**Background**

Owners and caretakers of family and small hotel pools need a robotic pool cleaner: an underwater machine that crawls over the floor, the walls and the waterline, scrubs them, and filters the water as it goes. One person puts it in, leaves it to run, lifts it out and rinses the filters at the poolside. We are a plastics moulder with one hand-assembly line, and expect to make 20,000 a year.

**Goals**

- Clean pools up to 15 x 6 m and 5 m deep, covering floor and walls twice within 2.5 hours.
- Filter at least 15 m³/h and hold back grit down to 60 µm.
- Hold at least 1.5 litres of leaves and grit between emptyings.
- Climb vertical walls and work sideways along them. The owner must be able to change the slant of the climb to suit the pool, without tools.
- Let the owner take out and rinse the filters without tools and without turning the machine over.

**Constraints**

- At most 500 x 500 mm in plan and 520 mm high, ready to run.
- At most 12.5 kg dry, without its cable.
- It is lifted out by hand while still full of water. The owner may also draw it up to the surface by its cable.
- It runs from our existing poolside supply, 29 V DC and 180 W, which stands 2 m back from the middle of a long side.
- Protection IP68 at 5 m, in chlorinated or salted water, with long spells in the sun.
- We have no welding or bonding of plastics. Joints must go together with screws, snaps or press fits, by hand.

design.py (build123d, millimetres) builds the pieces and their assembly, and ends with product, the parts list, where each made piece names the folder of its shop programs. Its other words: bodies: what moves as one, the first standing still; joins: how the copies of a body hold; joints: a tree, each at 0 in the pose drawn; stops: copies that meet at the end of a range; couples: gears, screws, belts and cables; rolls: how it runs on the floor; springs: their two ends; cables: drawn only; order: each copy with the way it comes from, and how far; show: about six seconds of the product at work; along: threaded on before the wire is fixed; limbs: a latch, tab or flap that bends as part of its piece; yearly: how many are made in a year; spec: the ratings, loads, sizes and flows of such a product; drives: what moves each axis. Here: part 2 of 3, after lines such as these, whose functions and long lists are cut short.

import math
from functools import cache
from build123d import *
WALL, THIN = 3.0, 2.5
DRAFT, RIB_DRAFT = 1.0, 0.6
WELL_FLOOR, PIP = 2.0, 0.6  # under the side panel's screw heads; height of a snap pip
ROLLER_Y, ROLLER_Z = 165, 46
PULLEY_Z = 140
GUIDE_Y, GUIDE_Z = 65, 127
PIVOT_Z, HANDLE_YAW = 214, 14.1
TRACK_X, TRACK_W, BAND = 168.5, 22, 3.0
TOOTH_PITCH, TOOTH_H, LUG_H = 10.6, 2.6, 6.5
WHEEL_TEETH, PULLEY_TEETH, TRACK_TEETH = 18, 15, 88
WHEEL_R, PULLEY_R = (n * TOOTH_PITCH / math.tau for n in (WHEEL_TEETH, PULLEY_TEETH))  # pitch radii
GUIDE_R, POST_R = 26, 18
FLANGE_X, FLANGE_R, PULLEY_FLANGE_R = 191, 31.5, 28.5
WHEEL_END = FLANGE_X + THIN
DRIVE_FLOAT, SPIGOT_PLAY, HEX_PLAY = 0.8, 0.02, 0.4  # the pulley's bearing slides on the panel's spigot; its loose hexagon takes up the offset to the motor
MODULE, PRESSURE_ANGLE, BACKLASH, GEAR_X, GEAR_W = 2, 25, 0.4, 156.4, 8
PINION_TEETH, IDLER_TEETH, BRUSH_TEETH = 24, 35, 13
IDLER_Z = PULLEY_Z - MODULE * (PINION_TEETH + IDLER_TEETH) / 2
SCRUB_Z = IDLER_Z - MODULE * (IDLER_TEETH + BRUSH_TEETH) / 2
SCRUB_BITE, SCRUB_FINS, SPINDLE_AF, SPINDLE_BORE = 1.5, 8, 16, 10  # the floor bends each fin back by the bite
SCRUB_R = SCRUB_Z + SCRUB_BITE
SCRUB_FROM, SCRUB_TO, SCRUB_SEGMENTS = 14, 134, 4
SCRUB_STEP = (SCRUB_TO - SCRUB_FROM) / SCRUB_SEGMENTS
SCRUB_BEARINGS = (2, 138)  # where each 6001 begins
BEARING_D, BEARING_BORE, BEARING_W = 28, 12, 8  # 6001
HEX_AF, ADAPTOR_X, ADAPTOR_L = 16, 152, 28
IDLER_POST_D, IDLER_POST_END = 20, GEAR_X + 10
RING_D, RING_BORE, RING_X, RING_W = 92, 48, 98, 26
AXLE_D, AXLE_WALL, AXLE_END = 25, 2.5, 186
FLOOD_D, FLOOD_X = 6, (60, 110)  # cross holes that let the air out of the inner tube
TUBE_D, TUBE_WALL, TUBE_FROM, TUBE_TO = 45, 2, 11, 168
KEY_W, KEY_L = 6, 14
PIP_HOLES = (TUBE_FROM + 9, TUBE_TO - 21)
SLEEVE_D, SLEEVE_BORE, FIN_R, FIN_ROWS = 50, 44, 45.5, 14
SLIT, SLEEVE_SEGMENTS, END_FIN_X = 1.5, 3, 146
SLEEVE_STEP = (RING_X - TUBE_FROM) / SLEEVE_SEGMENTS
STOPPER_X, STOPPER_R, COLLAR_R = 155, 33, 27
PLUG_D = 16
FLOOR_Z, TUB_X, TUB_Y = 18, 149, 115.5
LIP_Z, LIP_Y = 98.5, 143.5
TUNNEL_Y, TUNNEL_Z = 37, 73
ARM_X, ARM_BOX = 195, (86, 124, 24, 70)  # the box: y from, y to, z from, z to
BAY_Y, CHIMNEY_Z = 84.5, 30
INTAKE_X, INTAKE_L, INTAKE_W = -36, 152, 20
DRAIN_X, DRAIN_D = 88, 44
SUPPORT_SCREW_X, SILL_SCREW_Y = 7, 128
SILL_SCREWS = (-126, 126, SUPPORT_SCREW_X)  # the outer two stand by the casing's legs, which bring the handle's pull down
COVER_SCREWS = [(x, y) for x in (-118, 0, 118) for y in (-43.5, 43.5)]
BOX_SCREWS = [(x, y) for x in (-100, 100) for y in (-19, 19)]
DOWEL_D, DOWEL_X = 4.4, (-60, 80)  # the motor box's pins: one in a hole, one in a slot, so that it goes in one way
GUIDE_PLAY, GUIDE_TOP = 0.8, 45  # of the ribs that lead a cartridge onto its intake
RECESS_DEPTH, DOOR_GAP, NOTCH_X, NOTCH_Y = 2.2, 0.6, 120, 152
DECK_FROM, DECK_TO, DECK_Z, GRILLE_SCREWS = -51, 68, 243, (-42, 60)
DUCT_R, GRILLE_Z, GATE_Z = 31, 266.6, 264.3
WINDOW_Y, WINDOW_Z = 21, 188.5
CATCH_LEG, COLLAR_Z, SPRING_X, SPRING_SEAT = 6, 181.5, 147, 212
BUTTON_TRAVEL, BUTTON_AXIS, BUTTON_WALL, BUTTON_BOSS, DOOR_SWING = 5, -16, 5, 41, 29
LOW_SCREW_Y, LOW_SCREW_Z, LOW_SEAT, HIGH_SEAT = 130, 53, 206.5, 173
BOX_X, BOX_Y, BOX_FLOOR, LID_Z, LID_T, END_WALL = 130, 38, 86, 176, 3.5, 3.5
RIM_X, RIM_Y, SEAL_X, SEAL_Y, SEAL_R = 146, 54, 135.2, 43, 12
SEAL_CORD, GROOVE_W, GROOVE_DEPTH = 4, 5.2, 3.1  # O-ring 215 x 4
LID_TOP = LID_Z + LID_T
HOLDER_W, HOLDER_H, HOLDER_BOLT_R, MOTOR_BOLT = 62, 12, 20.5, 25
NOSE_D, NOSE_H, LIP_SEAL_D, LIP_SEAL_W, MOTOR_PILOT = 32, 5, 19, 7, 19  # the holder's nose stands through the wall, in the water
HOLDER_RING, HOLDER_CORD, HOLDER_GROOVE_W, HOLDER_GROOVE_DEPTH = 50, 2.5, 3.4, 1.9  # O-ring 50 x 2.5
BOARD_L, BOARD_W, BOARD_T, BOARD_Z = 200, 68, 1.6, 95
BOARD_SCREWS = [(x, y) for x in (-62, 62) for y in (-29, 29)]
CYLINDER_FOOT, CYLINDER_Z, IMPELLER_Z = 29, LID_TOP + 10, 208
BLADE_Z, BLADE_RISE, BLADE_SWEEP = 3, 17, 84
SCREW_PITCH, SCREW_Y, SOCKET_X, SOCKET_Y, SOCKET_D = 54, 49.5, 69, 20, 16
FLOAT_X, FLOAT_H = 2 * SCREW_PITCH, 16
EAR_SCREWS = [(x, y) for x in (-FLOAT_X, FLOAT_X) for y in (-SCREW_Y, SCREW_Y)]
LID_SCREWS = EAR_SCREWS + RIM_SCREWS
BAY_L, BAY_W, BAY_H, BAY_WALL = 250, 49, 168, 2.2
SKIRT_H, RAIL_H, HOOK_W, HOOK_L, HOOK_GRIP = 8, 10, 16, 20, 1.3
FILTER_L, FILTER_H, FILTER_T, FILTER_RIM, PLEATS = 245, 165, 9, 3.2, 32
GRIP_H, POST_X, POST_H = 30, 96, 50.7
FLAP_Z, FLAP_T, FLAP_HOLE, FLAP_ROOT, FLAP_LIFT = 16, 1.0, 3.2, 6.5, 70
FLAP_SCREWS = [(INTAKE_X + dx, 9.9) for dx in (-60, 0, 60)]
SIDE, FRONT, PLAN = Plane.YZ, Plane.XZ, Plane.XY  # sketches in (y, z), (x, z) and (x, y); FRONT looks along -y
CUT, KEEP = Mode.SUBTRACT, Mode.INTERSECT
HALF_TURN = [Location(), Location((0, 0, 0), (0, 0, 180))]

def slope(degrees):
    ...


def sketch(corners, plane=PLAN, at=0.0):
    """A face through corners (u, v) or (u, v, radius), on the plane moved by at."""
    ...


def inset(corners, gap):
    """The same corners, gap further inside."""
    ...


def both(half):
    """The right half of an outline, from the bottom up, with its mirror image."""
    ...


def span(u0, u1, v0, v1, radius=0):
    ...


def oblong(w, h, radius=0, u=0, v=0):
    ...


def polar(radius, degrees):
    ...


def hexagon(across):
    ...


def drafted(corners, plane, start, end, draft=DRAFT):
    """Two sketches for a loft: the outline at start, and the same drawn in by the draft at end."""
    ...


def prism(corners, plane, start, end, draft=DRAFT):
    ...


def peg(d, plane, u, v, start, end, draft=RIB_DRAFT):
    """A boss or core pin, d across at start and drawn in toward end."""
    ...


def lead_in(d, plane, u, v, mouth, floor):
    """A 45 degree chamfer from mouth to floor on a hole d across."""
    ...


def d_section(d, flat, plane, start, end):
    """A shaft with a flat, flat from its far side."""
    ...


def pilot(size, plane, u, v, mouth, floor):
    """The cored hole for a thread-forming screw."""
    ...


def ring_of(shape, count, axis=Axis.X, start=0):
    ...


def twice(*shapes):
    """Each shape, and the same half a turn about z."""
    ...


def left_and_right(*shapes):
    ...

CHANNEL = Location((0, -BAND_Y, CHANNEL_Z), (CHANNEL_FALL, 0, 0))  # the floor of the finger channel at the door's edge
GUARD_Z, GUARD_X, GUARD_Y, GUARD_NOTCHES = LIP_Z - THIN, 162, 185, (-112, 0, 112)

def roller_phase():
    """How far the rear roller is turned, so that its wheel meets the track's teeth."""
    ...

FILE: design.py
def sprocket(pitch_r, count, start, end, first):
    """A rim with grooves for the track's teeth, drawn in from start to end."""
    faces = []
    for x in (start, end):
        shy, edges, corners = abs(x - start) * slope(0.65), [], []
        top, root = pitch_r - BAND / 2 - shy, pitch_r - BAND / 2 - TOOTH_H - 0.4 - shy
        mouth, floor = math.degrees((3.1 + shy) / top), math.degrees((2.0 + shy) / root)
        for k in range(count):
            a = first + 360 * k / count
            corners = [polar(top, a - mouth), polar(root, a - floor), polar(root, a + floor), polar(top, a + mouth)]
            edges += [Edge.make_line(p, q) for p, q in zip(corners, corners[1:])]
            edges.append(Edge.make_three_point_arc(corners[-1], polar(top, a + 180 / count), polar(top, a + 360 / count - mouth)))
        faces.append(Face(Wire(edges)).moved(SIDE.offset(x).location))
    return faces


def gear(teeth, first, x):
    """A spur gear's outline, involute, with a tooth at the angle first."""
    pitch = MODULE * teeth / 2
    base, tip, root = pitch * math.cos(math.radians(PRESSURE_ANGLE)), pitch + MODULE, pitch - 1.25 * MODULE

    def half_tooth(r):
        roll = lambda radius: math.tan(math.acos(base / radius)) - math.acos(base / radius)
        return math.degrees(math.pi / 2 / teeth - BACKLASH / 4 / pitch + roll(pitch) - roll(max(r, base)))

    edges, radii = [], [max(base, root + 0.3) + (tip - max(base, root + 0.3)) * share for share in (0, 0.12, 0.35, 0.65, 1)]
    for k in range(teeth):
        a, foot = first + 360 * k / teeth, half_tooth(root)
        for way in (-1, 1):
            flank = [polar(r, a + way * half_tooth(r)) for r in radii]
            edges += [Edge.make_line(polar(root, a + way * foot), flank[0]), Edge.make_spline([Vector(p) for p in flank])]
        edges.append(Edge.make_three_point_arc(polar(tip, a - half_tooth(tip)), polar(tip, a), polar(tip, a + half_tooth(tip))))
        edges.append(Edge.make_three_point_arc(polar(root, a + foot), polar(root, a + 180 / teeth), polar(root, a + 360 / teeth - foot)))
    return Face(Wire(edges)).moved(SIDE.offset(x).location)


def web_ribs(count, inner, outer, root, tip, start=0):
    return ring_of(prism(span(inner, outer, -0.8, 0.8), SIDE, root, tip, RIB_DRAFT), count, Axis.X, start)


def flood_slots(start, end, count, first):
    """Let the air out of the room between a roller's tubes."""
    return ring_of(prism(span(15.6, 17.5, -3, 3, 0.5), SIDE, start, end, 3), count, Axis.X, first)


AXLE_BORE, TUBE_BORE = AXLE_D / 2 + 0.2, TUBE_D / 2 - TUBE_WALL  # radii


def pip(x, way):
    """Snaps into the outer tube's hole at x; its ramp points along way."""
    corners = [(-2, -1), (2, -1), (2, -0.25), (-0.8, PIP), (-2, PIP)]
    return prism([(x + way * u, TUBE_BORE + v) for u, v in corners], FRONT, -2, 2, 0)


@cache
def make_end_wheel():
    with BuildPart() as wheel:
        web = TUBE_TO + THIN
        loft(sprocket(WHEEL_R, WHEEL_TEETH, FLANGE_X, TUBE_TO, 0), ruled=True)
        revolve(sketch([(FLANGE_X, 20), (FLANGE_X, FLANGE_R), (WHEEL_END, FLANGE_R, 1.5), (WHEEL_END, 20)]), Axis.X)
        revolve(sketch([(web, 15.4), (WHEEL_END, 15.1), (WHEEL_END, 24), (web, 23.6)]), Axis.X, mode=CUT)
        add(web_ribs(6, 14.8, 24.6, web - 1, WHEEL_END - 1))
        revolve(sketch([(TUBE_TO, 0), (FLANGE_X + 2.5, 0), (FLANGE_X + 2.5, 15.1), (web, 15.4), (TUBE_TO, 15.4)]), Axis.X)
        add(peg(2 * AXLE_BORE, SIDE, 0, 0, TUBE_TO, WHEEL_END, -RIB_DRAFT), mode=CUT)
        # Spigot, pip and key for the outer tube
        revolve(sketch([(TUBE_TO, 17.8), (TUBE_TO, TUBE_BORE - 0.15), (TUBE_TO - 25, TUBE_BORE - 0.4), (TUBE_TO - 26, TUBE_BORE - 1), (TUBE_TO - 26, 18.1)]), Axis.X)
        add(pip(PIP_HOLES[1], -1))
        add(flood_slots(web, TUBE_TO, 6, 30), mode=CUT)
        loft(drafted(span(-KEY_W / 2 + 0.1, KEY_W / 2 - 0.1, TUBE_BORE - 1, TUBE_D / 2 - 0.4), SIDE, TUBE_TO, TUBE_TO - KEY_L + 3.5, RIB_DRAFT), ruled=True)
    return wheel.part


@cache
def make_stopper_ring():
    with BuildPart() as ring:
        r, end = TUBE_D / 2, TUBE_TO - 0.1
        revolve(sketch([(STOPPER_X, r + 0.4), (end, r + 0.2), (end, STOPPER_R - 0.3, 1.5), (STOPPER_X, STOPPER_R), (STOPPER_X, STOPPER_R - 2.2),
                        (end - THIN, STOPPER_R - 2.5), (end - THIN, r + 2.5), (STOPPER_X, r + 2.2)]), Axis.X)
    return ring.part


@cache
def make_wheel_bearing():
    with BuildPart() as bush:
        face, web, end = 3.4, TUBE_FROM - THIN, TUBE_FROM + 15
        revolve(sketch([(face, AXLE_BORE + 0.08), (TUBE_FROM, AXLE_BORE), (end, AXLE_BORE + 0.16), (end, 15.1), (TUBE_FROM, 15.3), (TUBE_FROM, 18), (end, 18.2),
                        (end, TUBE_BORE - 0.8), (end - 1, TUBE_BORE - 0.3), (TUBE_FROM, TUBE_BORE - 0.15), (TUBE_FROM, COLLAR_R), (face, COLLAR_R - 0.15, 1),
                        (face, COLLAR_R - 2.3), (web, COLLAR_R - 2.4), (web, 15.3), (face, 15.2)]), Axis.X)
        add(pip(PIP_HOLES[0], 1))
        add(flood_slots(web, TUBE_FROM, 6, 0), mode=CUT)
    return bush.part


@cache
def make_inner_tube():
    with BuildPart() as tube:
        revolve(sketch(span(-AXLE_END, AXLE_END, AXLE_D / 2 - AXLE_WALL, AXLE_D / 2)), Axis.X)
        add([peg(FLOOD_D, plane, way * x, 0, -AXLE_D, AXLE_D, 0) for plane, x in zip((PLAN, FRONT), FLOOD_X) for way in (1, -1)], mode=CUT)
    return tube.part


@cache
def make_outer_tube():
    with BuildPart() as tube:
        revolve(sketch(span(TUBE_FROM, TUBE_TO, TUBE_BORE, TUBE_D / 2)), Axis.X)
        extrude(sketch(span(TUBE_TO - KEY_L, TUBE_TO + 10, -KEY_W / 2, KEY_W / 2, KEY_W / 2), PLAN, 15), 10, mode=CUT)
        add([peg(6, PLAN, x, 0, 15, 25, 0) for x in PIP_HOLES], mode=CUT)
    return tube.part


@cache
def make_end_plug():
    with BuildPart() as plug:
        bore, r = AXLE_D / 2 - AXLE_WALL, PLUG_D / 2
        revolve(sketch([(AXLE_END - 16, 7.7), (AXLE_END - 16, bore - 0.9), (AXLE_END - 15, bore - 0.26), (AXLE_END, bore - 0.1), (AXLE_END, AXLE_D / 2),
                        (AXLE_END + 3, AXLE_D / 2 - 0.05), (AXLE_END + 3, r + 0.1), (206.8, r - 0.1), (207.6, r - 0.8), (207.6, 2), (210.2, 1.6), (210.2, 0), (205.2, 0), (205.2, 5.2),
                        (AXLE_END + 1, 5.5), (AXLE_END - 2, 7.5)]), Axis.X)
    return plug.part


def flaps(root, tip, start, end, rows, first=0):
    """A ring of flaps, drawn in from start to end."""
    return ring_of(prism([(root - 1, -1.25), (tip, -0.8), (tip, 0.8), (root - 1, 1.25)], SIDE, start, end, 0.5), rows, Axis.X, first)


def sleeve_tab(x, gap=0.0):
    """Keeps the rows of two sleeve segments in line."""
    return prism(span(-2.5 - gap, 2.5 + gap, 20, 26), SIDE, x, x + 3 + gap, 3).rotate(Axis.X, 180 / FIN_ROWS - 90)


@cache
def make_brush_sleeve():
    with BuildPart() as sleeve:
        revolve(sketch(span(0, SLEEVE_STEP, SLEEVE_BORE / 2, SLEEVE_D / 2)), Axis.X)
        add(flaps(SLEEVE_D / 2, FIN_R, SLEEVE_STEP, SLIT, FIN_ROWS))
        add(sleeve_tab(SLEEVE_STEP) & Solid.revolve(sketch(span(0, 40, SLEEVE_BORE / 2, RING_BORE / 2)), 360, Axis.X))
        add(sleeve_tab(0, 0.1), mode=CUT)
    return sleeve.part


@cache
def make_end_sleeve():
    seat, shoulder = SLEEVE_D / 2, RING_X + RING_W  # the climbing ring is stretched onto the seat, which drives it
    with BuildPart() as sleeve:
        revolve(sketch([(RING_X, SLEEVE_BORE / 2), (RING_X, seat - 0.25), (shoulder, seat), (STOPPER_X, seat - 0.3), (STOPPER_X, SLEEVE_BORE / 2)]), Axis.X)
        add(flaps(SLEEVE_D / 2, FIN_R, shoulder, END_FIN_X, FIN_ROWS))
        add(sleeve_tab(RING_X, 0.1), mode=CUT)
    return sleeve.part


@cache
def make_climbing_ring():
    with BuildPart() as ring:
        revolve(sketch(span(0, RING_W, RING_BORE / 2, RING_D / 2)), Axis.X)
    return ring.part


SUPPORT_TOP = GUARD_Z - THIN - ROLLER_Z


@cache
def make_centre_support():
    """Holds the middle of a roller's inner tube; y points to the frame."""
    reach = ROLLER_Y - SILL_SCREW_Y
    with BuildPart() as support:
        revolve(sketch([(-3, AXLE_D / 2 + 0.1), (3, AXLE_D / 2 + 0.1), (3, 15), (1.3, 15.2), (1.3, 23.4), (3, 23.6), (3, 26), (-3, 26), (-3, 23.6), (-1.3, 23.4),
                        (-1.3, 15.2), (-3, 15)]), Axis.X)
        extrude(sketch([(24, -6), (48.4, 10), (48.4, SUPPORT_TOP), (reach - 7, SUPPORT_TOP), (10, 22.5)], SIDE), 1.5, both=True)
        loft(drafted(span(reach - 7, 48.4, SUPPORT_TOP - THIN - 0.07, SUPPORT_TOP), SIDE, 0, SUPPORT_SCREW_X + 6, RIB_DRAFT), ruled=True)
        add(peg(5.5, PLAN, SUPPORT_SCREW_X, reach, SUPPORT_TOP - 3, SUPPORT_TOP + 1, 0), mode=CUT)
    return support.part


@cache
def make_drive_pulley():
    with BuildPart() as pulley:
        floor = ADAPTOR_X + ADAPTOR_L + 0.2
        loft(sprocket(PULLEY_R, PULLEY_TEETH, FLANGE_X, TUBE_TO, 90), ruled=True)
        revolve(sketch([(FLANGE_X, 0), (FLANGE_X, PULLEY_FLANGE_R), (WHEEL_END, PULLEY_FLANGE_R, 1.5), (WHEEL_END, 0)]), Axis.X)
        revolve(sketch([(TUBE_TO, 11.2), (floor, 11.4), (floor, 18.3), (TUBE_TO, 18.5)]), Axis.X, mode=CUT)
        add(web_ribs(6, 10.5, 19.2, floor + 1, TUBE_TO + 0.5, 30))
        seat = WHEEL_END - BEARING_W  # the bearing's acetal ring is pressed home on this shoulder
        revolve(sketch([(floor, 0), (floor, 5), (floor + THIN, 5), (floor + THIN, 12), (seat, 12), (seat, BEARING_D / 2 - 0.04), (WHEEL_END - 0.6, BEARING_D / 2 - 0.04),
                        (WHEEL_END, BEARING_D / 2 + 0.5), (WHEEL_END, 0)]), Axis.X, mode=CUT)
        revolve(sketch([(floor + THIN, 16.5), (WHEEL_END, 16.3), (WHEEL_END, 19), (floor + THIN, 18.7)]), Axis.X, mode=CUT)
        loft(drafted(hexagon(HEX_AF + HEX_PLAY), SIDE, floor, TUBE_TO, -RIB_DRAFT), ruled=True, mode=CUT)
        loft(drafted(hexagon(HEX_AF + 1.5), SIDE, TUBE_TO, TUBE_TO + 0.7, 45), ruled=True, mode=CUT)
    return pulley.part


@cache
def make_drive_pinion():
    with BuildPart() as pinion:  # its flange is the pulley's inner one
        face = TUBE_TO - THIN
        extrude(gear(PINION_TEETH, 90, face - GEAR_W), GEAR_W, dir=(1, 0, 0))
        revolve(sketch(span(face, TUBE_TO, 0, PULLEY_FLANGE_R)), Axis.X)
        revolve(sketch([(ADAPTOR_X + 2, 0), (ADAPTOR_X + 2, 11), (face, 11.2), (face, 0)]), Axis.X)
        revolve(sketch([(face - GEAR_W, 11.1), (face, 11.3), (face, 18.8), (face - GEAR_W, 19)]), Axis.X, mode=CUT)
        add(web_ribs(6, 10.5, 19.6, face + 1, face - GEAR_W + 0.5, 30))
        loft(drafted(hexagon(HEX_AF + 0.1), SIDE, TUBE_TO, ADAPTOR_X, -RIB_DRAFT), ruled=True, mode=CUT)
        loft(drafted(hexagon(HEX_AF + 1.4), SIDE, ADAPTOR_X + 2, ADAPTOR_X + 2.7, 45), ruled=True, mode=CUT)
    return pinion.part


def adaptor_mouth():
    """A lead-in with a land, as a punch can form it."""
    return lead_in(10.5, SIDE, 0, 0, 0, 0.5) & d_section(12, 10, SIDE, 0, 0.5)


@cache
def make_hexagon_adaptor():
    with BuildPart() as adaptor:
        extrude(sketch([(*c, 1) for c in hexagon(HEX_AF)], SIDE, 2), ADAPTOR_L - 2)
        revolve(sketch(span(0, 2, 0, 10.5)), Axis.X)
        add([d_section(10.1, 8.6, SIDE, 0, ADAPTOR_L), adaptor_mouth()], mode=CUT)
    return adaptor.part


@cache
def make_large_gear():
    with BuildPart() as wheel:
        extrude(gear(IDLER_TEETH, 90 + 180 / IDLER_TEETH, GEAR_X), GEAR_W, dir=(1, 0, 0))
        web, bore = GEAR_X + THIN, IDLER_POST_D / 2 + 0.2
        revolve(sketch([(GEAR_X, 0), (GEAR_X, 13), (IDLER_POST_END - 0.4, 12.8), (IDLER_POST_END - 0.4, 0)]), Axis.X)
        revolve(sketch([(web, 12.95), (GEAR_X + GEAR_W, 12.85), (GEAR_X + GEAR_W, 30), (web, 29.8)]), Axis.X, mode=CUT)
        add(web_ribs(10, 12, 30.6, web - 1, GEAR_X + GEAR_W - 0.5))
        add(peg(2 * bore, SIDE, 0, 0, IDLER_POST_END, GEAR_X - 1, -RIB_DRAFT), mode=CUT)
    return wheel.part


@cache
def make_gear_retainer():
    with BuildPart() as washer:
        revolve(sketch([(0, 2.75), (0, 15), (THIN, 15, 1), (THIN, 2.75)]), Axis.X)
    return washer.part


@cache
def make_guide_wheel():
    with BuildPart() as wheel:
        w, bore = TRACK_W / 2, POST_R + 0.25
        half = [(0, bore), (w, bore + 0.12), (w, 20.3), (1.2, 20.5), (1.2, 23.7), (w, 23.9), (w, GUIDE_R - 0.12), (0, GUIDE_R)]
        revolve(sketch(both(half)), Axis.X)
    return wheel.part


@cache
def make_brush_gear():
    with BuildPart() as wheel:
        journal = SCRUB_BEARINGS[1] + BEARING_W
        extrude(gear(BRUSH_TEETH, 90 + 180 / BRUSH_TEETH, GEAR_X), GEAR_W, dir=(1, 0, 0))
        revolve(sketch([(SCRUB_TO, 0), (SCRUB_TO, 5.4), (SCRUB_BEARINGS[1], BEARING_BORE / 2 + 0.04), (journal, BEARING_BORE / 2 + 0.04), (journal, 8), (GEAR_X, 8.2), (GEAR_X, 0)]), Axis.X)
        loft(drafted(hexagon(SPINDLE_BORE + 0.06), SIDE, SCRUB_TO, SCRUB_TO - 14, RIB_DRAFT), ruled=True)
        revolve(sketch([(SCRUB_TO - 12, 0), (SCRUB_TO - 12, 2.4), (SCRUB_TO + 2, 2.8), (journal + 2, 3.2), (journal + 4, 5.2), (GEAR_X + 1, 5.3), (GEAR_X + THIN, 7.5),
                        (GEAR_X + GEAR_W, 7.6), (GEAR_X + GEAR_W, 0)]), Axis.X, mode=CUT)
        revolve(sketch([(GEAR_X + GEAR_W, 7.6), (TRACK_X - 0.2, 7.65), (TRACK_X - 0.2, 9.5), (GEAR_X + GEAR_W, 9.6)]), Axis.X)  # thrust hub
    return wheel.part


@cache
def make_tube_connector():
    with BuildPart() as stub:
        collar = SCRUB_BEARINGS[0] + BEARING_W
        revolve(sketch([(1, 0), (1, 5.4), (SCRUB_BEARINGS[0], BEARING_BORE / 2 + 0.04), (collar, BEARING_BORE / 2 + 0.04), (collar, 8), (SCRUB_FROM, 8.1), (SCRUB_FROM, 0)]), Axis.X)
        loft(drafted(hexagon(SPINDLE_BORE + 0.06), SIDE, SCRUB_FROM, SCRUB_FROM + 14, RIB_DRAFT), ruled=True)
        add(peg(6.4, SIDE, 0, 0, 1, SCRUB_FROM + 12, 1.5), mode=CUT)
    return stub.part


@cache
def make_brush_spindle():
    with BuildPart() as spindle:
        extrude(sketch(hexagon(SPINDLE_AF), SIDE, SCRUB_FROM), SCRUB_TO - SCRUB_FROM)
        extrude(sketch(hexagon(SPINDLE_BORE), SIDE, SCRUB_FROM), SCRUB_TO - SCRUB_FROM, mode=CUT)
    return spindle.part


@cache
def make_scrub_brush():
    with BuildPart() as brush:  # a segment with one ring of flaps
        revolve(sketch([(0, 0), (0, 11), (SCRUB_STEP, 11.3), (SCRUB_STEP, 0)]), Axis.X)
        add(flaps(11, SCRUB_R, SCRUB_STEP, SLIT, SCRUB_FINS, 180 / SCRUB_FINS))
        extrude(sketch(hexagon(SPINDLE_AF - 0.2), SIDE), SCRUB_STEP, mode=CUT)
    return brush.part


# ---------------------------------------------------------------- frame
def tunnel(grow):
    """The scrub brush's room under the floor and the saddles of its bearings."""
    def saddle(width, start, end):
        half = width / 2 + grow
        return prism(both([(half + 0.3, FLOOR_Z - 4, 0), (half, SCRUB_Z + half, half - 0.2)]), SIDE, start, end, 0)

    arch = prism(both([(TUNNEL_Y + grow, FLOOR_Z - 4, 0), (TUNNEL_Y - 1.2 + grow, TUNNEL_Z + grow, 11 + grow)]), SIDE, 0, 140, 0)
    rooms = [arch & prism(span(SCRUB_FROM - 1.6 - grow, SCRUB_TO + 1.6 + grow, -60, 60), PLAN, FLOOR_Z - 4, 90, RIB_DRAFT)]
    if grow:
        return left_and_right(*rooms, saddle(BEARING_D, -1, 20), saddle(BEARING_D, 130, TUB_X))
    seats = [saddle(BEARING_D + 0.1, x - 0.1, x + BEARING_W + 0.1) for x in SCRUB_BEARINGS]
    return left_and_right(*rooms, saddle(23.5, 0, TUB_X + 1), *seats)


SHROUD_X, SHROUD_LEAN = 165, 0.95
SHROUD = [(TUB_Y + 1, LIP_Z - THIN - 6, 0), (TUB_Y + 1, LIP_Z - 0.3, 0), (98.5, LIP_Z - 0.3, 0), (94, 147, 27), (0, 171, 20)]


def arm_side(gap):
    """All that lies outside the roller arms' inner faces, which lean for draft."""
    return prism([(ARM_X + 0.3 + gap, 0), (260, 0), (260, 80), (ARM_X - 0.7 + gap, 80)], FRONT, -240, 240, 0)


def frame_side():
    """All that stands on the outside of the right wall."""
    wall = TUB_X - 1
    y0, y1, z0, z1 = ARM_BOX
    with BuildPart() as side:
        loft(drafted(both(SHROUD), SIDE, wall, 165, RIB_DRAFT), ruled=True)  # closes the gap to the casing
        loft(drafted(both([(TUB_Y + 5, 80, 0), (TUB_Y + 5, LIP_Z - THIN - 0.3, 0), *inset(both(SHROUD), THIN)[2:5]]), SIDE, wall, 166, -RIB_DRAFT), ruled=True, mode=CUT)
        edge = [(140, -130), (SHROUD_X - 130 * slope(0.7), -130), (SHROUD_X, 0), (SHROUD_X - 130 * slope(0.7), 130), (140, 130)]  # follows the casing's inside
        add(Solid.extrude(sketch(edge, PLAN, 80), (-100 * slope(SHROUD_LEAN), 0, 100)), mode=KEEP)
        for way in (1, -1):
            box = [(way * y, z, 3) for y, z in ((y0, z0), (y1 - 0.4, z0), (y1 + 0.4, z1), (y0, z1))]
            arm = [(way * y, z, r) for y, z, r in ((y1 - 2, 33, 0), (150, 39, 0), (186, 36, 6), (186, 67, 16), (y1 - 2, 67, 0))]
            loft(drafted(box, SIDE, wall, ARM_X + WALL, RIB_DRAFT), ruled=True)
            add(prism(arm, SIDE, ARM_X - 1, ARM_X + WALL) & arm_side(0))
            loft(drafted(inset(box, WALL), SIDE, wall, ARM_X + WALL, -RIB_DRAFT), ruled=True, mode=CUT)
            seat = both([(PLUG_D / 2 + 0.5, -20, 0), (PLUG_D / 2 + 0.2, PLUG_D / 2 + 0.2, PLUG_D / 2)])
            add(prism([(way * ROLLER_Y + y, ROLLER_Z + z, r) for y, z, r in seat], SIDE, 193, 200, -RIB_DRAFT), mode=CUT)
            add(peg(10, SIDE, way * LOW_SCREW_Y, LOW_SCREW_Z, ARM_X + 1, LOW_SEAT - WELL_FLOOR))
            add(pilot(5, SIDE, way * LOW_SCREW_Y, LOW_SCREW_Z, LOW_SEAT, 193), mode=CUT)
            # The guide wheel's hollow post, with the side panel's boss in it
            post = [(wall, POST_R - 2.6), (wall, POST_R + 1.9), (TRACK_X - 0.3, POST_R + 1.6), (TRACK_X - 0.3, POST_R + 0.1), (FLANGE_X - 0.6, POST_R - 0.14),
                    (FLANGE_X + 0.1, POST_R - 0.7), (FLANGE_X + 0.1, POST_R - 2.1)]
            add(Solid.revolve(sketch(post), 360, Axis.X).moved(Location((0, way * GUIDE_Y, GUIDE_Z))))
            add(peg(10, SIDE, way * GUIDE_Y, GUIDE_Z, wall, HIGH_SEAT - WELL_FLOOR) - pilot(5, SIDE, way * GUIDE_Y, GUIDE_Z, HIGH_SEAT, wall))
        post = [(wall, 7.6), (wall, IDLER_POST_D / 2 + 1.7), (GEAR_X - 0.3, IDLER_POST_D / 2 + 1.6), (GEAR_X - 0.3, IDLER_POST_D / 2), (IDLER_POST_END - 0.6, IDLER_POST_D / 2 - 0.11),
                (IDLER_POST_END, IDLER_POST_D / 2 - 0.6), (IDLER_POST_END, 7.82)]
        add(Solid.revolve(sketch(post), 360, Axis.X).moved(Location((0, 0, IDLER_Z))))
        add(peg(9.5, SIDE, 0, IDLER_Z, wall, IDLER_POST_END) - pilot(5, SIDE, 0, IDLER_Z, IDLER_POST_END, wall))
    return side.part


def tub_room(gap):
    """The inside of the tub, gap into its walls."""
    return prism(oblong(2 * (TUB_X - 4 + gap), 2 * (TUB_Y - WALL + gap), 4 + gap), PLAN, FLOOR_Z + WALL - gap, 185, -RIB_DRAFT)


def cartridge_guides():
    """Tapered ribs in the tub that lead the front cartridge onto its intake."""
    end, side = BAY_L / 2 + GUIDE_PLAY, BAY_W / 2 + GUIDE_PLAY
    ribs = []
    for x in (-100, 100):
        for foot, wall in ((-BAY_Y - side, -TUB_Y + 1.2), (-BAY_Y + side, -TUNNEL_Y - 0.6)):
            rib = prism(span(x - 1.3, x + 1.3, foot, wall + math.copysign(0.6, wall - foot)), PLAN, FLOOR_Z + 1, 64, RIB_DRAFT)
            ribs.append(rib & prism([(foot, FLOOR_Z), (foot, GUIDE_TOP), (wall, 64), (wall, FLOOR_Z)], SIDE, x - 2, x + 2, 0))
    rib = prism(span(end, TUB_X - 1, -BAY_Y - 1.5, -BAY_Y + 1.5), PLAN, FLOOR_Z + 1, 90, RIB_DRAFT)
    return ribs + left_and_right(rib & prism([(end, FLOOR_Z), (end, GUIDE_TOP), (TUB_X - 2, 90), (TUB_X - 2, FLOOR_Z)], FRONT, 0, 100, 0))


SHAFT_SLOT = both([(12, PULLEY_Z - 12, 11), (13, 190, 0)])


def shaft_slot():
    return prism(SHAFT_SLOT, SIDE, 143, 170, -RIB_DRAFT)

@cache
def make_frame():
    with BuildPart() as frame:
        loft(drafted(oblong(2 * TUB_X - 2, 2 * TUB_Y, 4), PLAN, FLOOR_Z, LIP_Z, -RIB_DRAFT), ruled=True)
        gable = prism(inset(both([(98.5, 90, 0), *SHROUD[2:]]), -0.3), SIDE, -151, 151, 0) & prism(oblong(2 * TUB_X - 2, 300), PLAN, FLOOR_Z, 180, -RIB_DRAFT)
        add(gable)
        lip = both([(NOTCH_X - 0.5, -LIP_Y, 0.5), (NOTCH_X - 0.5, -135.5, 0), (TUB_X - 6, -135.5, 3), (TUB_X - 6, -110, 0)])
        add(twice(prism(lip, PLAN, LIP_Z, LIP_Z - THIN), frame_side()))
        inside = [*tunnel(WALL), *(peg(10, PLAN, x, y, FLOOR_Z + 1, FLOOR_Z + 17) for x, y in COVER_SCREWS)]
        chimney = oblong(INTAKE_L + 5.4, INTAKE_W + 5.4, 6, INTAKE_X, -BAY_Y)
        rows = ((FLOOR_Z + 1, 0), (CHIMNEY_Z - 2, 0.16), (CHIMNEY_Z, 1.4))
        inside += twice(Solid.make_loft([sketch(inset(chimney, shy), PLAN, z).outer_wire() for z, shy in rows], ruled=True), *cartridge_guides(),
                        *(prism(oblong(2, 44, 0, x, -BAY_Y), PLAN, FLOOR_Z + 1, CHIMNEY_Z) for x in (56, 120)))
        add(tub_room(0).cut(*inside), mode=CUT)
        add(tunnel(0), mode=CUT)
        add(twice(shaft_slot(), prism(oblong(INTAKE_L + 0.4, INTAKE_W + 0.4, 4, INTAKE_X, -BAY_Y), PLAN, FLOOR_Z - 1, CHIMNEY_Z + 1)), mode=CUT)
        # Spoked drains
        quarter = peg(DRAIN_D, PLAN, 0, 0, FLOOR_Z - 1, FLOOR_Z + 4, 0) & prism(span(1.5, 30, 1.5, 30), PLAN, 10, 30, 0)
        holes = [*ring_of(quarter - peg(11, PLAN, 0, 0, 10, 30, 0), 4, Axis.Z, 45), peg(5, PLAN, 0, 0, FLOOR_Z - 1, FLOOR_Z + 4, 0)]
        add(twice(*(hole.moved(Location((DRAIN_X, -BAY_Y, 0))) for hole in holes)), mode=CUT)
        add([pilot(5, PLAN, x, y, FLOOR_Z, FLOOR_Z + 14.5) for x, y in COVER_SCREWS], mode=CUT)
        add([peg(5.8, PLAN, x, y, TUNNEL_Z - 1, TUNNEL_Z + 4, 0) for x, y in BOX_SCREWS], mode=CUT)
        dowel = DOWEL_D + 0.1
        add([peg(dowel, PLAN, DOWEL_X[0], 0, TUNNEL_Z - 1, TUNNEL_Z + 4, 0), prism(oblong(dowel + 1.5, dowel, 2, DOWEL_X[1]), PLAN, TUNNEL_Z - 1, TUNNEL_Z + 4, 0)], mode=CUT)
        add(twice(*(peg(5.8, PLAN, x, -SILL_SCREW_Y, 90, 100, 0) for x in SILL_SCREWS)), mode=CUT)
    return frame.part


SHAFT_COVER_X = TUB_X + 0.7


@cache
def make_shaft_cover():
    """Shuts the slot that the drive shaft drops into; the hexagon adaptor keeps it on."""
    shroud, slot = both(SHROUD), inset(SHAFT_SLOT, 0.2)
    with BuildPart() as cover:
        for end in (TUB_X - 2.5, 162.6):
            add(prism(slot, SIDE, SHAFT_COVER_X, end, RIB_DRAFT) & prism(shroud, SIDE, SHAFT_COVER_X, end, RIB_DRAFT))
        add(prism(inset(shroud, THIN), SIDE, SHAFT_COVER_X, 164, -RIB_DRAFT), mode=CUT)
        add(prism(inset(slot, 2), SIDE, SHAFT_COVER_X, 145, 0) & prism(inset(shroud, THIN), SIDE, SHAFT_COVER_X, 145, 0), mode=CUT)
        add(prism(inset(slot, -2.5), SIDE, SHAFT_COVER_X, SHAFT_COVER_X + 2, 0) & prism(inset(shroud, THIN + 0.4), SIDE, SHAFT_COVER_X, SHAFT_COVER_X + 2, 0))
        add(prism(inset(slot, 0.1), SIDE, SHAFT_COVER_X, SHAFT_COVER_X + 2, 0) & prism(inset(shroud, 1), SIDE, SHAFT_COVER_X, SHAFT_COVER_X + 2, 0))
        add(peg(10.8, SIDE, 0, PULLEY_Z, 140, 160, 0), mode=CUT)
    return cover.part


@cache
def make_bottom_cover():
    """Two rails and three bridges that hold the scrub brush's bearings up in their saddles."""
    with BuildPart() as cover:
        loft(drafted(oblong(2 * TUB_X - 4, 104, 6), PLAN, FLOOR_Z, FLOOR_Z - THIN), ruled=True)
        add(left_and_right(prism(span(SCRUB_FROM - 2, SCRUB_TO + 2, -TUNNEL_Y, TUNNEL_Y, 3), PLAN, FLOOR_Z, FLOOR_Z - THIN, -DRAFT)), mode=CUT)
        for x in SCRUB_BEARINGS:
            rib = prism(oblong(THIN + 0.3, BEARING_D - 0.2, 0, x + BEARING_W / 2), PLAN, FLOOR_Z, SCRUB_Z - 6, RIB_DRAFT)
            add(left_and_right(rib - peg(BEARING_D, SIDE, 0, SCRUB_Z, x, x + BEARING_W, 0)))
        add([peg(5.8, PLAN, x, y, 10, 20, 0) for x, y in COVER_SCREWS], mode=CUT)
    return cover.part


@cache
def make_drain_diaphragm():
    with BuildPart() as disc:
        revolve(sketch([(0, -2), (DRAIN_D / 2 + 5, -1.2), (DRAIN_D / 2 + 5, 0), (2.55, 0), (2.55, WALL), (3.3, WALL), (1.5, WALL + 4), (0, WALL + 4)], FRONT), Axis.Z)
    return disc.part


@cache
def make_side_float():
    y0, y1, z0, z1 = ARM_BOX
    with BuildPart() as foam:
        extrude(sketch(oblong(y1 - y0 - 2 * WALL - 1, z1 - z0 - 2 * WALL - 0.2, 2), SIDE), 48)
    return foam.part


# ---------------------------------------------------------------- motor unit
def bolt_circle():
    return [polar(HOLDER_BOLT_R, 45 + 90 * k) for k in range(4)]


def end_holes():
    """What a side slide forms in the box's end wall: the pilot for the holder's nose, and the screws' holes and seats."""
    holes = [peg(NOSE_D + 0.1, SIDE, 0, PULLEY_Z, BOX_X - 1.5, BOX_X + 6, 0)]
    for u, v in bolt_circle():
        holes += [peg(4.5, SIDE, u, PULLEY_Z + v, BOX_X - 1.5, BOX_X + 6, 0), peg(8.6, SIDE, u, PULLEY_Z + v, BOX_X + END_WALL, BOX_X + 6, 0)]
    return holes


SEAT_Z, SEAT_HALF, SEAT_STOCK = PULLEY_Z - HOLDER_W / 2 - 1, 29, 0.2  # the holders' seats on the end walls


def box_room(gap, end_gap=0.0):
    """The inside of the motor box, gap into its floor and sides and end_gap into its ends."""
    length, width = (half + (LID_Z - level) * slope(RIB_DRAFT) for half, level in ((BOX_X + end_gap, BOARD_Z), (BOX_Y + gap, PULLEY_Z)))
    return prism(oblong(2 * length, 2 * width, 6.5 + gap), PLAN, LID_Z, BOX_FLOOR + WALL - gap, RIB_DRAFT)


SEAL_LINE = oblong(2 * SEAL_X, 2 * SEAL_Y, SEAL_R)


def box_moulding():
    """The box as moulded, with draft and stock on the holders' seats."""
    with BuildPart() as box:
        add(box_room(WALL, END_WALL))
        loft(drafted(oblong(2 * RIM_X, 2 * RIM_Y, 14), PLAN, LID_Z, LID_Z - LID_T), ruled=True)
        loft(drafted(inset(SEAL_LINE, -GROOVE_W / 2 - WALL), PLAN, LID_Z, LID_Z - GROOVE_DEPTH - LID_T), ruled=True)  # a full wall round the seal's groove
        ribs = prism(both([(RIM_Y - 5, BOX_FLOOR), (RIM_Y - 0.5, LID_Z)]), SIDE, -BOX_X, BOX_X, 0)
        add([prism(oblong(3.1, 2 * RIM_Y + 2, 0, (k + 0.5) * SCREW_PITCH / 2), PLAN, LID_Z - 1, BOX_FLOOR, 0.5) & ribs for k in range(-5, 5)])
        add([peg(8.6, PLAN, x, y, LID_Z - 1, LID_Z - 14) for x, y in LID_SCREWS])
        add([peg(10, PLAN, x, y, BOX_FLOOR + 1, TUNNEL_Z + WALL) for x, y in BOX_SCREWS])
        dowel = [(0, BOX_FLOOR + 1), (DOWEL_D / 2 + 0.1, BOX_FLOOR + 1), (DOWEL_D / 2, TUNNEL_Z + WALL), (DOWEL_D / 2, TUNNEL_Z + 0.5), (DOWEL_D / 2 - 0.8, TUNNEL_Z - 1), (0, TUNNEL_Z - 1)]
        add([Solid.revolve(sketch(dowel, FRONT), 360, Axis.Z).moved(Pos(x, 0, 0)) for x in DOWEL_X])
        standing = [peg(7, PLAN, x, y, BOX_FLOOR, BOARD_Z) for x, y in BOARD_SCREWS] + [peg(9.5, PLAN, x, y, BOX_FLOOR, BOX_FLOOR + 6.5) for x, y in BOX_SCREWS]
        standing += twice(prism(span(BOX_X - SEAT_STOCK, BOX_X + 2, -SEAT_HALF, SEAT_HALF), PLAN, PULLEY_Z + SEAT_HALF + 1, BOX_FLOOR, -RIB_DRAFT))
        add(box_room(0).cut(*standing), mode=CUT)
        add(prism(inset(SEAL_LINE, -GROOVE_W / 2), PLAN, LID_Z, LID_Z - GROOVE_DEPTH) - prism(inset(SEAL_LINE, GROOVE_W / 2), PLAN, LID_Z, LID_Z - GROOVE_DEPTH, -DRAFT), mode=CUT)
        add([pilot(4, PLAN, x, y, LID_Z, LID_Z - 14) for x, y in LID_SCREWS], mode=CUT)
        add([pilot(5, PLAN, x, y, TUNNEL_Z + WALL, BOX_FLOOR + 4) for x, y in BOX_SCREWS], mode=CUT)
        add([pilot(3, PLAN, x, y, BOARD_Z, BOX_FLOOR + 1.8) for x, y in BOARD_SCREWS], mode=CUT)
        add(twice(*end_holes()), mode=CUT)
    return box.part


@cache
def make_motor_box():
    with BuildPart() as box:
        add(box_moulding())
        extrude(sketch(oblong(2 * BOX_X, 2 * SEAT_HALF + 3), PLAN, SEAT_Z), LID_Z - SEAT_Z, mode=CUT)  # the seats are skimmed square to the shafts
    return box.part


CYLINDER_FEET = [(x, y) for x in (-CYLINDER_FOOT, CYLINDER_FOOT) for y in (-CYLINDER_FOOT, CYLINDER_FOOT)]


@cache
def make_box_lid():
    with BuildPart() as lid:
        loft(drafted(oblong(2 * RIM_X, 2 * RIM_Y, 14), PLAN, LID_Z, LID_TOP), ruled=True)
        add([peg(8.6, PLAN, x, y, LID_TOP, CYLINDER_Z) for x, y in CYLINDER_FEET])
        ribs = [oblong(2 * FLOAT_X - 18, 2.4, 0, 0, SEAL_Y), oblong(2.4, 2 * SEAL_Y, 0, SCREW_PITCH), oblong(2.4, 72, 0, SEAL_X)]  # over the seal, and across
        add(twice(*(prism(rib, PLAN, LID_TOP, LID_TOP + 6) for rib in ribs)))
        lip = [(BOX_Y + y, LID_Z - z) for y, z in ((0.2, 0), (0.05, 8), (-0.9, 10), (-2.1, 10), (-2.3, 0))]  # holds the box's long wall against the water
        add(twice(prism(lip, SIDE, -122, 122, 0) & prism(oblong(244, 100), PLAN, LID_Z, LID_Z - 10)))
        add([pilot(4, PLAN, x, y, CYLINDER_Z, LID_TOP - 0.5) for x, y in CYLINDER_FEET], mode=CUT)
        holes = [(NOSE_D + 0.1, 0, 0), (SOCKET_D + 0.3, SOCKET_X, SOCKET_Y), *((4.5, x, y) for x, y in bolt_circle() + LID_SCREWS)]
        add([peg(d, PLAN, x, y, LID_Z, LID_TOP, -DRAFT) for d, x, y in holes], mode=CUT)
    return lid.part


MOTOR_BOLTS = [(x, y) for x in (-MOTOR_BOLT, MOTOR_BOLT) for y in (-MOTOR_BOLT, MOTOR_BOLT)]
NOSE_Z, HOLDER_TAP, CAST_DRAFT = HOLDER_H + NOSE_H, 7.7, 3
PILOT_BORE, PILOT_DEPTH, HOLDER_CHAMFER = MOTOR_PILOT + 0.06, 2.2, 0.6
LIP_SEAL_Z = NOSE_Z - LIP_SEAL_W


def holder_casting(stock=0.0):
    """The holder as cast, with stock on the faces that are milled."""
    deck = HOLDER_H - 4.2
    with BuildPart() as casting:
        loft(drafted(oblong(HOLDER_W, HOLDER_W, 6), PLAN, HOLDER_H + stock, -stock, 1.5), ruled=True)
        bosses = [peg(26, PLAN, 0, 0, deck + 1, -1, CAST_DRAFT), *(peg(9.5, PLAN, x, y, deck + 1, -1, CAST_DRAFT) for x, y in bolt_circle())]
        bosses += [prism(span(x - math.copysign(4.5, x), 1.4 * x, y - math.copysign(4.5, y), 1.4 * y, 4), PLAN, deck + 1, -1, CAST_DRAFT) for x, y in MOTOR_BOLTS]
        bosses += ring_of(prism(span(10, HOLDER_W / 2 + 2, -1.8, 1.8), PLAN, deck + 1, -1, CAST_DRAFT), 4, Axis.Z, 45)
        add(prism(oblong(HOLDER_W - 7, HOLDER_W - 7, 4), PLAN, deck, -1, -CAST_DRAFT).cut(*bosses), mode=CUT)
        nose = NOSE_D / 2
        rim = [(nose + 0.7, HOLDER_H), (nose + 0.5, NOSE_Z)] if stock else [(nose, HOLDER_H), (nose, NOSE_Z - HOLDER_CHAMFER), (nose - HOLDER_CHAMFER, NOSE_Z)]
        revolve(sketch([(0, HOLDER_H), *rim, (14, NOSE_Z), (13.8, HOLDER_H + 1), (12.3, HOLDER_H + 1), (12.1, NOSE_Z), (0, NOSE_Z)], FRONT), Axis.Z)  # the groove adds wetted face
        pilot_r, seal_r = PILOT_BORE / 2, LIP_SEAL_D / 2
        bore = ([(pilot_r - 0.4, -1), (pilot_r - 0.6, PILOT_DEPTH - stock), (7, PILOT_DEPTH - stock), (6.6, LIP_SEAL_Z + stock), (seal_r - 0.8, LIP_SEAL_Z + stock), (seal_r - 0.4, NOSE_Z)] if stock else
                [(pilot_r, -1), (pilot_r, PILOT_DEPTH), (6.98, PILOT_DEPTH), (6.62, LIP_SEAL_Z), (seal_r, LIP_SEAL_Z), (seal_r, NOSE_Z - HOLDER_CHAMFER), (seal_r + HOLDER_CHAMFER, NOSE_Z)])
        revolve(sketch([(0, -1), *bore, (0, NOSE_Z)], FRONT), Axis.Z, mode=CUT)
        if stock:  # cored for the drill
            add([peg(3, PLAN, x, y, HOLDER_H + stock, floor, 1.5) for holes, floor in ((MOTOR_BOLTS, 2.5), (bolt_circle(), 3.5)) for x, y in holes], mode=CUT)
    return casting.part


@cache
def make_motor_holder():
    """Stands on a motor's flange, seals against box or lid and leads the motor's heat out through its nose; z runs along the shaft. It fits any way round."""
    with BuildPart() as holder:
        add(holder_casting())
        revolve(sketch(span(HOLDER_RING / 2, HOLDER_RING / 2 + HOLDER_GROOVE_W, HOLDER_H - HOLDER_GROOVE_DEPTH, HOLDER_H), FRONT), Axis.Z, mode=CUT)
        add([peg(4, PLAN, x, y, 0, HOLDER_H, 0) for x, y in MOTOR_BOLTS], mode=CUT)
        floor = HOLDER_H - HOLDER_TAP
        blind = Solid.revolve(sketch([(0, HOLDER_H), (2, HOLDER_H), (2, floor), (1.65, floor), (1.65, floor - 1.1), (0, floor - 1.7)], FRONT), 360, Axis.Z)
        add([blind.moved(Pos(x, y, 0)) for x, y in bolt_circle()], mode=CUT)
    return holder.part


def under_blades():
    """The wedges under the blades, where the hub's draft is reversed."""
    wires = []
    for k in range(7):
        a, end = BLADE_SWEEP * k / 6, 116 - 4 * k
        wires.append(sketch([polar(5, a), polar(45, a), polar(45, (a + end) / 2), polar(45, end), polar(5, end)], PLAN, BLADE_Z + BLADE_RISE * k / 6).outer_wire())
    return ring_of(Solid.make_loft(wires), 3, Axis.Z)


@cache
def make_impeller():
    with BuildPart() as impeller:
        revolve(sketch([(0, 0), (7.3, 0), (7.4, BLADE_Z), (7.1, 25, 0.5), (0, 25)], FRONT), Axis.Z)
        add([wedge & peg(15, PLAN, 0, 0, BLADE_Z, BLADE_Z + BLADE_RISE, -RIB_DRAFT) for wedge in under_blades()])
        section = sketch([(6, -2), (DUCT_R - 1, -1), (DUCT_R - 1, 1), (6, 2)], FRONT)
        blade = Solid.make_loft([section.moved(Location((0, 0, BLADE_Z + BLADE_RISE * k / 6), BLADE_SWEEP * k / 6)).outer_wire() for k in range(7)])
        add(ring_of(blade, 3, Axis.Z))
        add(peg(8.5, PLAN, 0, 0, 0, 22) & prism(span(-9, 9, -9, 3.26), PLAN, 0, 22, RIB_DRAFT), mode=CUT)
        add(peg(4.4, PLAN, 0, 0, 20, 26, 0), mode=CUT)
    return impeller.part


def cylinder_inlets(gap=0.0):
    """Four slots a side, too narrow for a finger."""
    slot = prism(inset(both([(3.5, CYLINDER_Z - 1, 0), (3.2, IMPELLER_Z - 2, 2)]), -gap), SIDE, 20, 40, 0)
    return [turned for start in (-27, -9, 9, 27) for turned in ring_of(slot, 4, Axis.Z, start)]


@cache
def make_impeller_cylinder():
    top = DECK_Z + WALL
    with BuildPart() as cylinder:
        revolve(sketch([(DUCT_R + 0.9, CYLINDER_Z), (DUCT_R + 3.5, CYLINDER_Z), (DUCT_R + 2.4, top), (DUCT_R - 0.3, top)], FRONT), Axis.Z)
        add(cylinder_inlets(), mode=CUT)
        add(ring_of(prism(span(DUCT_R + 1.5, CYLINDER_FOOT * math.sqrt(2) + 5, -5, 5, 1), PLAN, CYLINDER_Z, CYLINDER_Z + THIN), 4, Axis.Z, 45))
        add([peg(4.5, PLAN, x, y, CYLINDER_Z - 1, CYLINDER_Z + 4, 0) for x, y in CYLINDER_FEET], mode=CUT)
    return cylinder.part


@cache
def make_float_housing():
    with BuildPart() as housing:
        loft(drafted(oblong(48, 76, 5), PLAN, 0, FLOAT_H + 2.4), ruled=True)
        extrude(sketch(oblong(14, 2 * RIM_Y, 3)), THIN)  # ears under the lid's screws
        loft(drafted(oblong(44, 72, 3), PLAN, 0, FLOAT_H + 0.4), ruled=True, mode=CUT)
        add([peg(4.5, PLAN, 0, y, -1, 4, 0) for x, y in EAR_SCREWS[:2]], mode=CUT)
    return housing.part


@cache
def make_unit_float():
    with BuildPart() as foam:
        extrude(sketch(oblong(43, 71, 3)), FLOAT_H)
    return foam.part


@cache
def make_control_board():
    with BuildPart() as board:
        extrude(sketch(oblong(BOARD_L, BOARD_W, 3)), BOARD_T)
        add([peg(3.2, PLAN, x, y, 0, BOARD_T, 0) for x, y in BOARD_SCREWS], mode=CUT)
    return board.part


# ---------------------------------------------------------------- filter cartridge, with z = 0 on the frame's intake
def bay(depth, top):
    """The cartridge's outside, depth into its walls; it widens upward."""
    return prism(oblong(BAY_L - 2 * depth, BAY_W - 2 * depth), PLAN, THIN * (depth > 0), top, -RIB_DRAFT)


BAY_END, BAY_SIDE = (size / 2 + BAY_H * slope(RIB_DRAFT) for size in (BAY_L, BAY_W))  # at the rim
PANEL_BACK = BAY_WALL + FILTER_T + 0.2  # from the cartridge's side to the ribs behind a filter panel


def bay_windows():
    return twice(prism(both([(BAY_L / 2 - 10, 10, 3), (BAY_L / 2 - 8.2, BAY_H + 1, 0)]), FRONT, 15, 30, 0) & bay(0, BAY_H + 1))


@cache
def make_cartridge_holder():
    with BuildPart() as holder:
        add(bay(0, BAY_H))
        loft(drafted(oblong(2 * BAY_END - 1, 2 * (BAY_SIDE + BAY_WALL), 2), PLAN, BAY_H, BAY_H - RAIL_H, RIB_DRAFT), ruled=True)  # rails that tie the end walls
        lip = [(BAY_END - 1, BAY_H), (BAY_END + 0.1, BAY_H), (BAY_END + HOOK_GRIP + 0.2, BAY_H), (BAY_END + HOOK_GRIP, BAY_H - HOOK_L), (BAY_END - 1, BAY_H - HOOK_L)]
        add(left_and_right(prism(lip, FRONT, -9, 9, 0) & prism(oblong(300, HOOK_W + 1), PLAN, BAY_H, BAY_H - HOOK_L, RIB_DRAFT)))  # for the top's hooks
        standing = [prism(oblong(INTAKE_L + 0.6, 18.6, 4, INTAKE_X), PLAN, 1, FLAP_Z), *(peg(6.5, PLAN, x, y, 1, FLAP_Z) for x, y in FLAP_SCREWS)]
        standing += left_and_right(*(prism(oblong(18, 3.2, 0, BAY_L / 2 - 2, way * (BAY_W / 2 - PANEL_BACK - 1.6)), PLAN, 1, 100, 0.5) for way in (1, -1)))
        add(bay(BAY_WALL, BAY_H + 1).cut(*standing), mode=CUT)
        add(bay_windows(), mode=CUT)
        add([pilot(3, PLAN, x, y, FLAP_Z, 4) for x, y in FLAP_SCREWS], mode=CUT)
        loft(drafted(oblong(INTAKE_L + 11.2, INTAKE_W + 11.2, 8.6, INTAKE_X), PLAN, 0, -SKIRT_H), ruled=True)  # skirt round the frame's intake
        socket, rows = oblong(INTAKE_L + 5.8, INTAKE_W + 5.8, 6, INTAKE_X), ((0, 0), (3 - SKIRT_H, 0.1), (-SKIRT_H, 1.6))
        loft([sketch(inset(socket, -wider), PLAN, z) for z, wider in rows], ruled=True, mode=CUT)
        loft(drafted(oblong(INTAKE_L - 3.6, 14.4, 2, INTAKE_X), PLAN, 0, FLAP_Z + 1), ruled=True, mode=CUT)
    return holder.part


def top_windows():
    """What the side slide forms in the top: the handle's opening and the insides of the hooks."""
    arm, barb = BAY_END + HOOK_GRIP + 0.3, -HOOK_L - 0.1
    hook = [(BAY_END - 2.3, 0), (arm, 0), (arm, barb), (BAY_END - 0.1, barb), (BAY_END - 0.1, barb - 0.8), (arm, barb - 4.5), (arm, barb - 8), (BAY_END - 2.3, barb - 8)]
    return [prism(both([(46, BAY_WALL + 1, 0), (37, GRIP_H - 4, 5)]), FRONT, -9, 9, RIB_DRAFT), *left_and_right(prism(hook, FRONT, -HOOK_W / 2 - 1, HOOK_W / 2 + 1, 0))]


@cache
def make_cartridge_top():
    back = BAY_SIDE - PANEL_BACK
    with BuildPart() as top:
        loft(drafted(oblong(2 * BAY_END + 7.6, 2 * BAY_SIDE + 2, 3), PLAN, 0, BAY_WALL), ruled=True)
        add(prism(oblong(110, 14), PLAN, 1, GRIP_H) & prism(both([(50.4, 1, 0), (40, GRIP_H, 9)]), FRONT, -8, 8, 0))  # loop handle
        for size in ((12, 2.6), (2.6, 16)):  # posts, by which the shut door keeps the cartridge down
            add(left_and_right(prism(oblong(*size, 0, POST_X), PLAN, 1, POST_H, RIB_DRAFT)))
        for way in (1, -1):
            loft(drafted(oblong(2 * (BAY_END - BAY_WALL) - 0.4, 1.8, 0, 0, way * (back - 0.9)), PLAN, 0, -7), ruled=True)  # behind a panel, and between the end walls
            loft(drafted(oblong(FILTER_L - 14, 1.8, 0, 0, way * (BAY_SIDE - 1.1)), PLAN, 0, -7), ruled=True)
        ramp = both([(back - 7, -19), (back - 0.12, -7), (back, 0)])  # stands the panels up as the top goes on
        add(left_and_right(prism(oblong(2, 40, 0, FILTER_L / 2 - 1.6), PLAN, 0, -19, RIB_DRAFT) & prism(ramp, SIDE, 110, 130, 0)))
        add(left_and_right(prism(span(BAY_END - 1, BAY_END + 3.6, -HOOK_W / 2, HOOK_W / 2), PLAN, 0, -HOOK_L - 7, RIB_DRAFT)))  # sprung hooks
        add(top_windows(), mode=CUT)
    return top.part


@cache
def make_filter_frame():
    """Moulded round the pleats' edge, with ribs through them; z points out of the cartridge."""
    with BuildPart() as panel:
        loft(drafted(oblong(FILTER_L, FILTER_H, 1), PLAN, 0, FILTER_T), ruled=True)
        wide, high = (FILTER_L - FILTER_RIM) / 4, (FILTER_H - FILTER_RIM) / 2
        for u in (-1.5, -0.5, 0.5, 1.5):
            for v in (-0.5, 0.5):
                window = oblong(wide - FILTER_RIM, high - FILTER_RIM, 0, u * wide, v * high)
                loft([sketch(inset(window, -wider), PLAN, z) for z, wider in ((0, 0.08), (FILTER_T / 2, 0), (FILTER_T, 0.08))], ruled=True, mode=CUT)
        add(make_filter_pleats(), mode=CUT)
    return panel.part


@cache
def make_filter_pleats():
    length = FILTER_L - FILTER_RIM
    folds = [(length * (k / 2 / PLEATS - 0.5), 1.5 + 5.2 * (k % 2)) for k in range(2 * PLEATS + 1)]
    with BuildPart() as pleats:
        extrude(sketch(folds + [(x, z + 0.8) for x, z in reversed(folds)], FRONT), (FILTER_H - FILTER_RIM) / 2, both=True)
    return pleats.part


@cache
def make_intake_flap():
    with BuildPart() as flap:
        extrude(sketch(span(INTAKE_X - INTAKE_L / 2, INTAKE_X + INTAKE_L / 2, -10, 13, 3)), FLAP_T)
        add([peg(FLAP_HOLE, PLAN, x, y, 0, 2, 0) for x, y in FLAP_SCREWS], mode=CUT)
    return flap.part


# ---------------------------------------------------------------- screws; springs and bought parts
BUTTON_SPRING, CATCH_SPRING = BUTTON_BOSS - BUTTON_WALL - THIN, SPRING_SEAT - WINDOW_Z - THIN / 2  # fitted lengths
SPRING_D, BUTTON_WIRE, CATCH_WIRE = 6.6, 0.6, 0.6
DRIVE_FACE, PUMP_FACE, MOTOR_FLANGE = BOX_X - HOLDER_H, LID_Z - HOLDER_H, 4


def sleeve(bore, outside, length):
    with BuildPart() as ring:
        revolve(sketch(span(bore / 2, outside / 2, 0, length), FRONT), Axis.Z)
    return ring.part


def make_button_spring():
    return sleeve(SPRING_D - 2 * BUTTON_WIRE, SPRING_D, BUTTON_SPRING)


def make_catch_spring():
    return sleeve(SPRING_D - 2 * CATCH_WIRE, SPRING_D, CATCH_SPRING)


@cache
def screw(d, length, tapping=True):
    """A pan head screw with a cross recess."""
    head, high = (0.95 * d, 0.83 * d) if tapping else (d, 0.775 * d)
    tip = [(0.1 * d, -length), (d / 2, 0.8 * d - length)] if tapping else [(0.39 * d, -length), (d / 2, 0.12 * d - length)]
    with BuildPart() as part:
        revolve(sketch([(0, -length), *tip, (d / 2, 0), (head, 0), (head, high, 0.42 * d), (0, high)], FRONT), Axis.Z)
        add(ring_of(prism([(-0.45 * d, high), (0, 0.2 * high), (0.45 * d, high)], FRONT, -0.09 * d, 0.09 * d, 0), 4, Axis.Z)[:2], mode=CUT)
    return part.part


@cache
def o_ring(bore, cord):
    return Solid.make_torus((bore + cord) / 2, cord / 2)


@cache
def make_lid_seal():
    with BuildPart() as seal:
        path = sketch(SEAL_LINE).outer_wire()
        sweep(Face(Wire.make_circle(SEAL_CORD / 2, Plane(path.position_at(0), z_dir=path.tangent_at(0)))), path)
    return seal.part


@cache
def shaft_seal(shaft):
    with BuildPart() as seal:
        r = shaft / 2
        revolve(sketch([(r + 0.4, 0), (9.65, 0), (9.65, 7), (8, 7), (8, 2), (r + 1.4, 2), (r + 1.4, 6), (r + 0.5, 6), (r - 0.15, 4.8), (r + 0.4, 3)], FRONT), Axis.Z)
    return seal.part


def motor_case(shaft, profile):
    with BuildPart() as case:
        extrude(sketch(oblong(60, 60, 5)), -MOTOR_FLANGE)
        revolve(sketch([(0, 2), (MOTOR_PILOT / 2 - 0.5, 2), (MOTOR_PILOT / 2, 1.5), (MOTOR_PILOT / 2, -MOTOR_FLANGE), *profile], FRONT), Axis.Z)
        add([peg(shaft + 0.1, PLAN, 0, 0, -12, 3, 0), *(peg(4.5, PLAN, x, y, -MOTOR_FLANGE, 0, 0) for x, y in MOTOR_BOLTS)], mode=CUT)
    return case.part


@cache
def make_drive_motor():
    return motor_case(10, [(26, -MOTOR_FLANGE), (26, -42), (28, -42), (28, -84, 3), (0, -84)])


@cache
def make_pump_motor():
    return motor_case(8, [(29.5, -MOTOR_FLANGE), (29.5, -53, 3), (0, -53)])


@cache
def make_drive_shaft():
    with BuildPart() as shaft:
        add([peg(10, PLAN, 0, 0, -11.9, ADAPTOR_X - DRIVE_FACE, 0), d_section(10, 8.5, PLAN, 0, ADAPTOR_X + 24 - DRIVE_FACE)])
        chamfer(shaft.faces().sort_by(Axis.Z)[-1].edges(), 0.6)
    return shaft.part


PUMP_SHAFT = IMPELLER_Z + 22 - PUMP_FACE


@cache
def make_pump_shaft():
    with BuildPart() as shaft:
        add([peg(8, PLAN, 0, 0, -11.9, IMPELLER_Z - 0.3 - PUMP_FACE, 0), d_section(8, 7, PLAN, 0, PUMP_SHAFT)])
        add(peg(4, PLAN, 0, 0, PUMP_SHAFT, PUMP_SHAFT - 10, 0), mode=CUT)
    return shaft.part


PLUG_TOP = 34


@cache
def make_cable_socket():
    """M12 round connector to IEC 61076-2-111, for a 16 mm panel hole."""
    with BuildPart() as socket:
        revolve(sketch([(0, -9), (SOCKET_D / 2, -9), (SOCKET_D / 2, 0), (10.5, 0), (10.5, 4), (6, 4), (6, 13), (4.2, 13), (4.2, 5), (0, 5)], FRONT), Axis.Z)
    return socket.part


@cache
def make_socket_nut():
    with BuildPart() as nut:
        extrude(sketch(hexagon(20)), 5)
        add(peg(SOCKET_D, PLAN, 0, 0, 0, 5, 0), mode=CUT)
    return nut.part


@cache
def make_cable_plug():
    with BuildPart() as plug:
        revolve(sketch([(0, 5.2), (4.1, 5.2), (4.1, 13), (6, 13), (6, 5), (8, 5), (8, 18, 1), (6.5, 18), (6.5, 27), (5, PLUG_TOP), (0, PLUG_TOP)], FRONT), Axis.Z)
    return plug.part


@cache
def make_desiccant_bag():
    with BuildPart() as bag:
        extrude(sketch(oblong(24, 9, 3, 0, 4.5), FRONT), 28, both=True)
    return bag.part


# ---------------------------------------------------------------- places
def facing(x, y, z, way):
    """The place of a screw or ring at a point, with its z along way."""
    return Plane((x, y, z), z_dir=way).location


def each(outer, inner):
    return [a * b for a in outer for b in inner]


UP, DOWN, RIGHT, LEFT, AHEAD, BACK = (0, 0, 1), (0, 0, -1), (1, 0, 0), (-1, 0, 0), (0, -1, 0), (0, 1, 0)
HERE, OUTWARD = Location(), SIDE.location
HANDLE = Location((0, 0, 0), (0, 0, -HANDLE_YAW))
LEGS = each([HANDLE], HALF_TURN)
ROLLERS = each(HALF_TURN, [Location((0, way * ROLLER_Y, ROLLER_Z), (way * roller_phase(), 0, 0)) for way in (-1, 1)])  # front right, rear right, rear left, front left
AXLES = each(HALF_TURN, [Pos(0, -ROLLER_Y, ROLLER_Z)])
PULLEYS, IDLERS, SCRUBS = (each(HALF_TURN, [Pos(0, 0, z)]) for z in (PULLEY_Z, IDLER_Z, SCRUB_Z))
GUIDES = each(HALF_TURN, [Pos(TRACK_X + TRACK_W / 2, way * GUIDE_Y, GUIDE_Z) for way in (-1, 1)])
BEARINGS = each(PULLEYS, [Pos(WHEEL_END - BEARING_W, 0, 0) * OUTWARD]) + each(SCRUBS, [Pos(x, 0, 0) * OUTWARD for x in SCRUB_BEARINGS])
MOTORS = each(PULLEYS, [Pos(DRIVE_FACE, 0, 0) * OUTWARD]) + [Pos(0, 0, PUMP_FACE)]  # right, left, pump
BAYS = each(HALF_TURN, [Pos(0, -BAY_Y, CHIMNEY_Z)])
FILTERS = each(BAYS, each(HALF_TURN, [Location((0, BAY_WALL + FILTER_T - BAY_W / 2 + 0.1, THIN + 0.1), (90 + RIB_DRAFT, 0, 0)) * Pos(0, FILTER_H / 2, 0)]))
BUTTONS = each(HALF_TURN, [CHANNEL])
UNIT_FLOATS = each(HALF_TURN, [Pos(FLOAT_X, 0, LID_TOP)])
SOCKET = Pos(SOCKET_X, SOCKET_Y, LID_TOP)
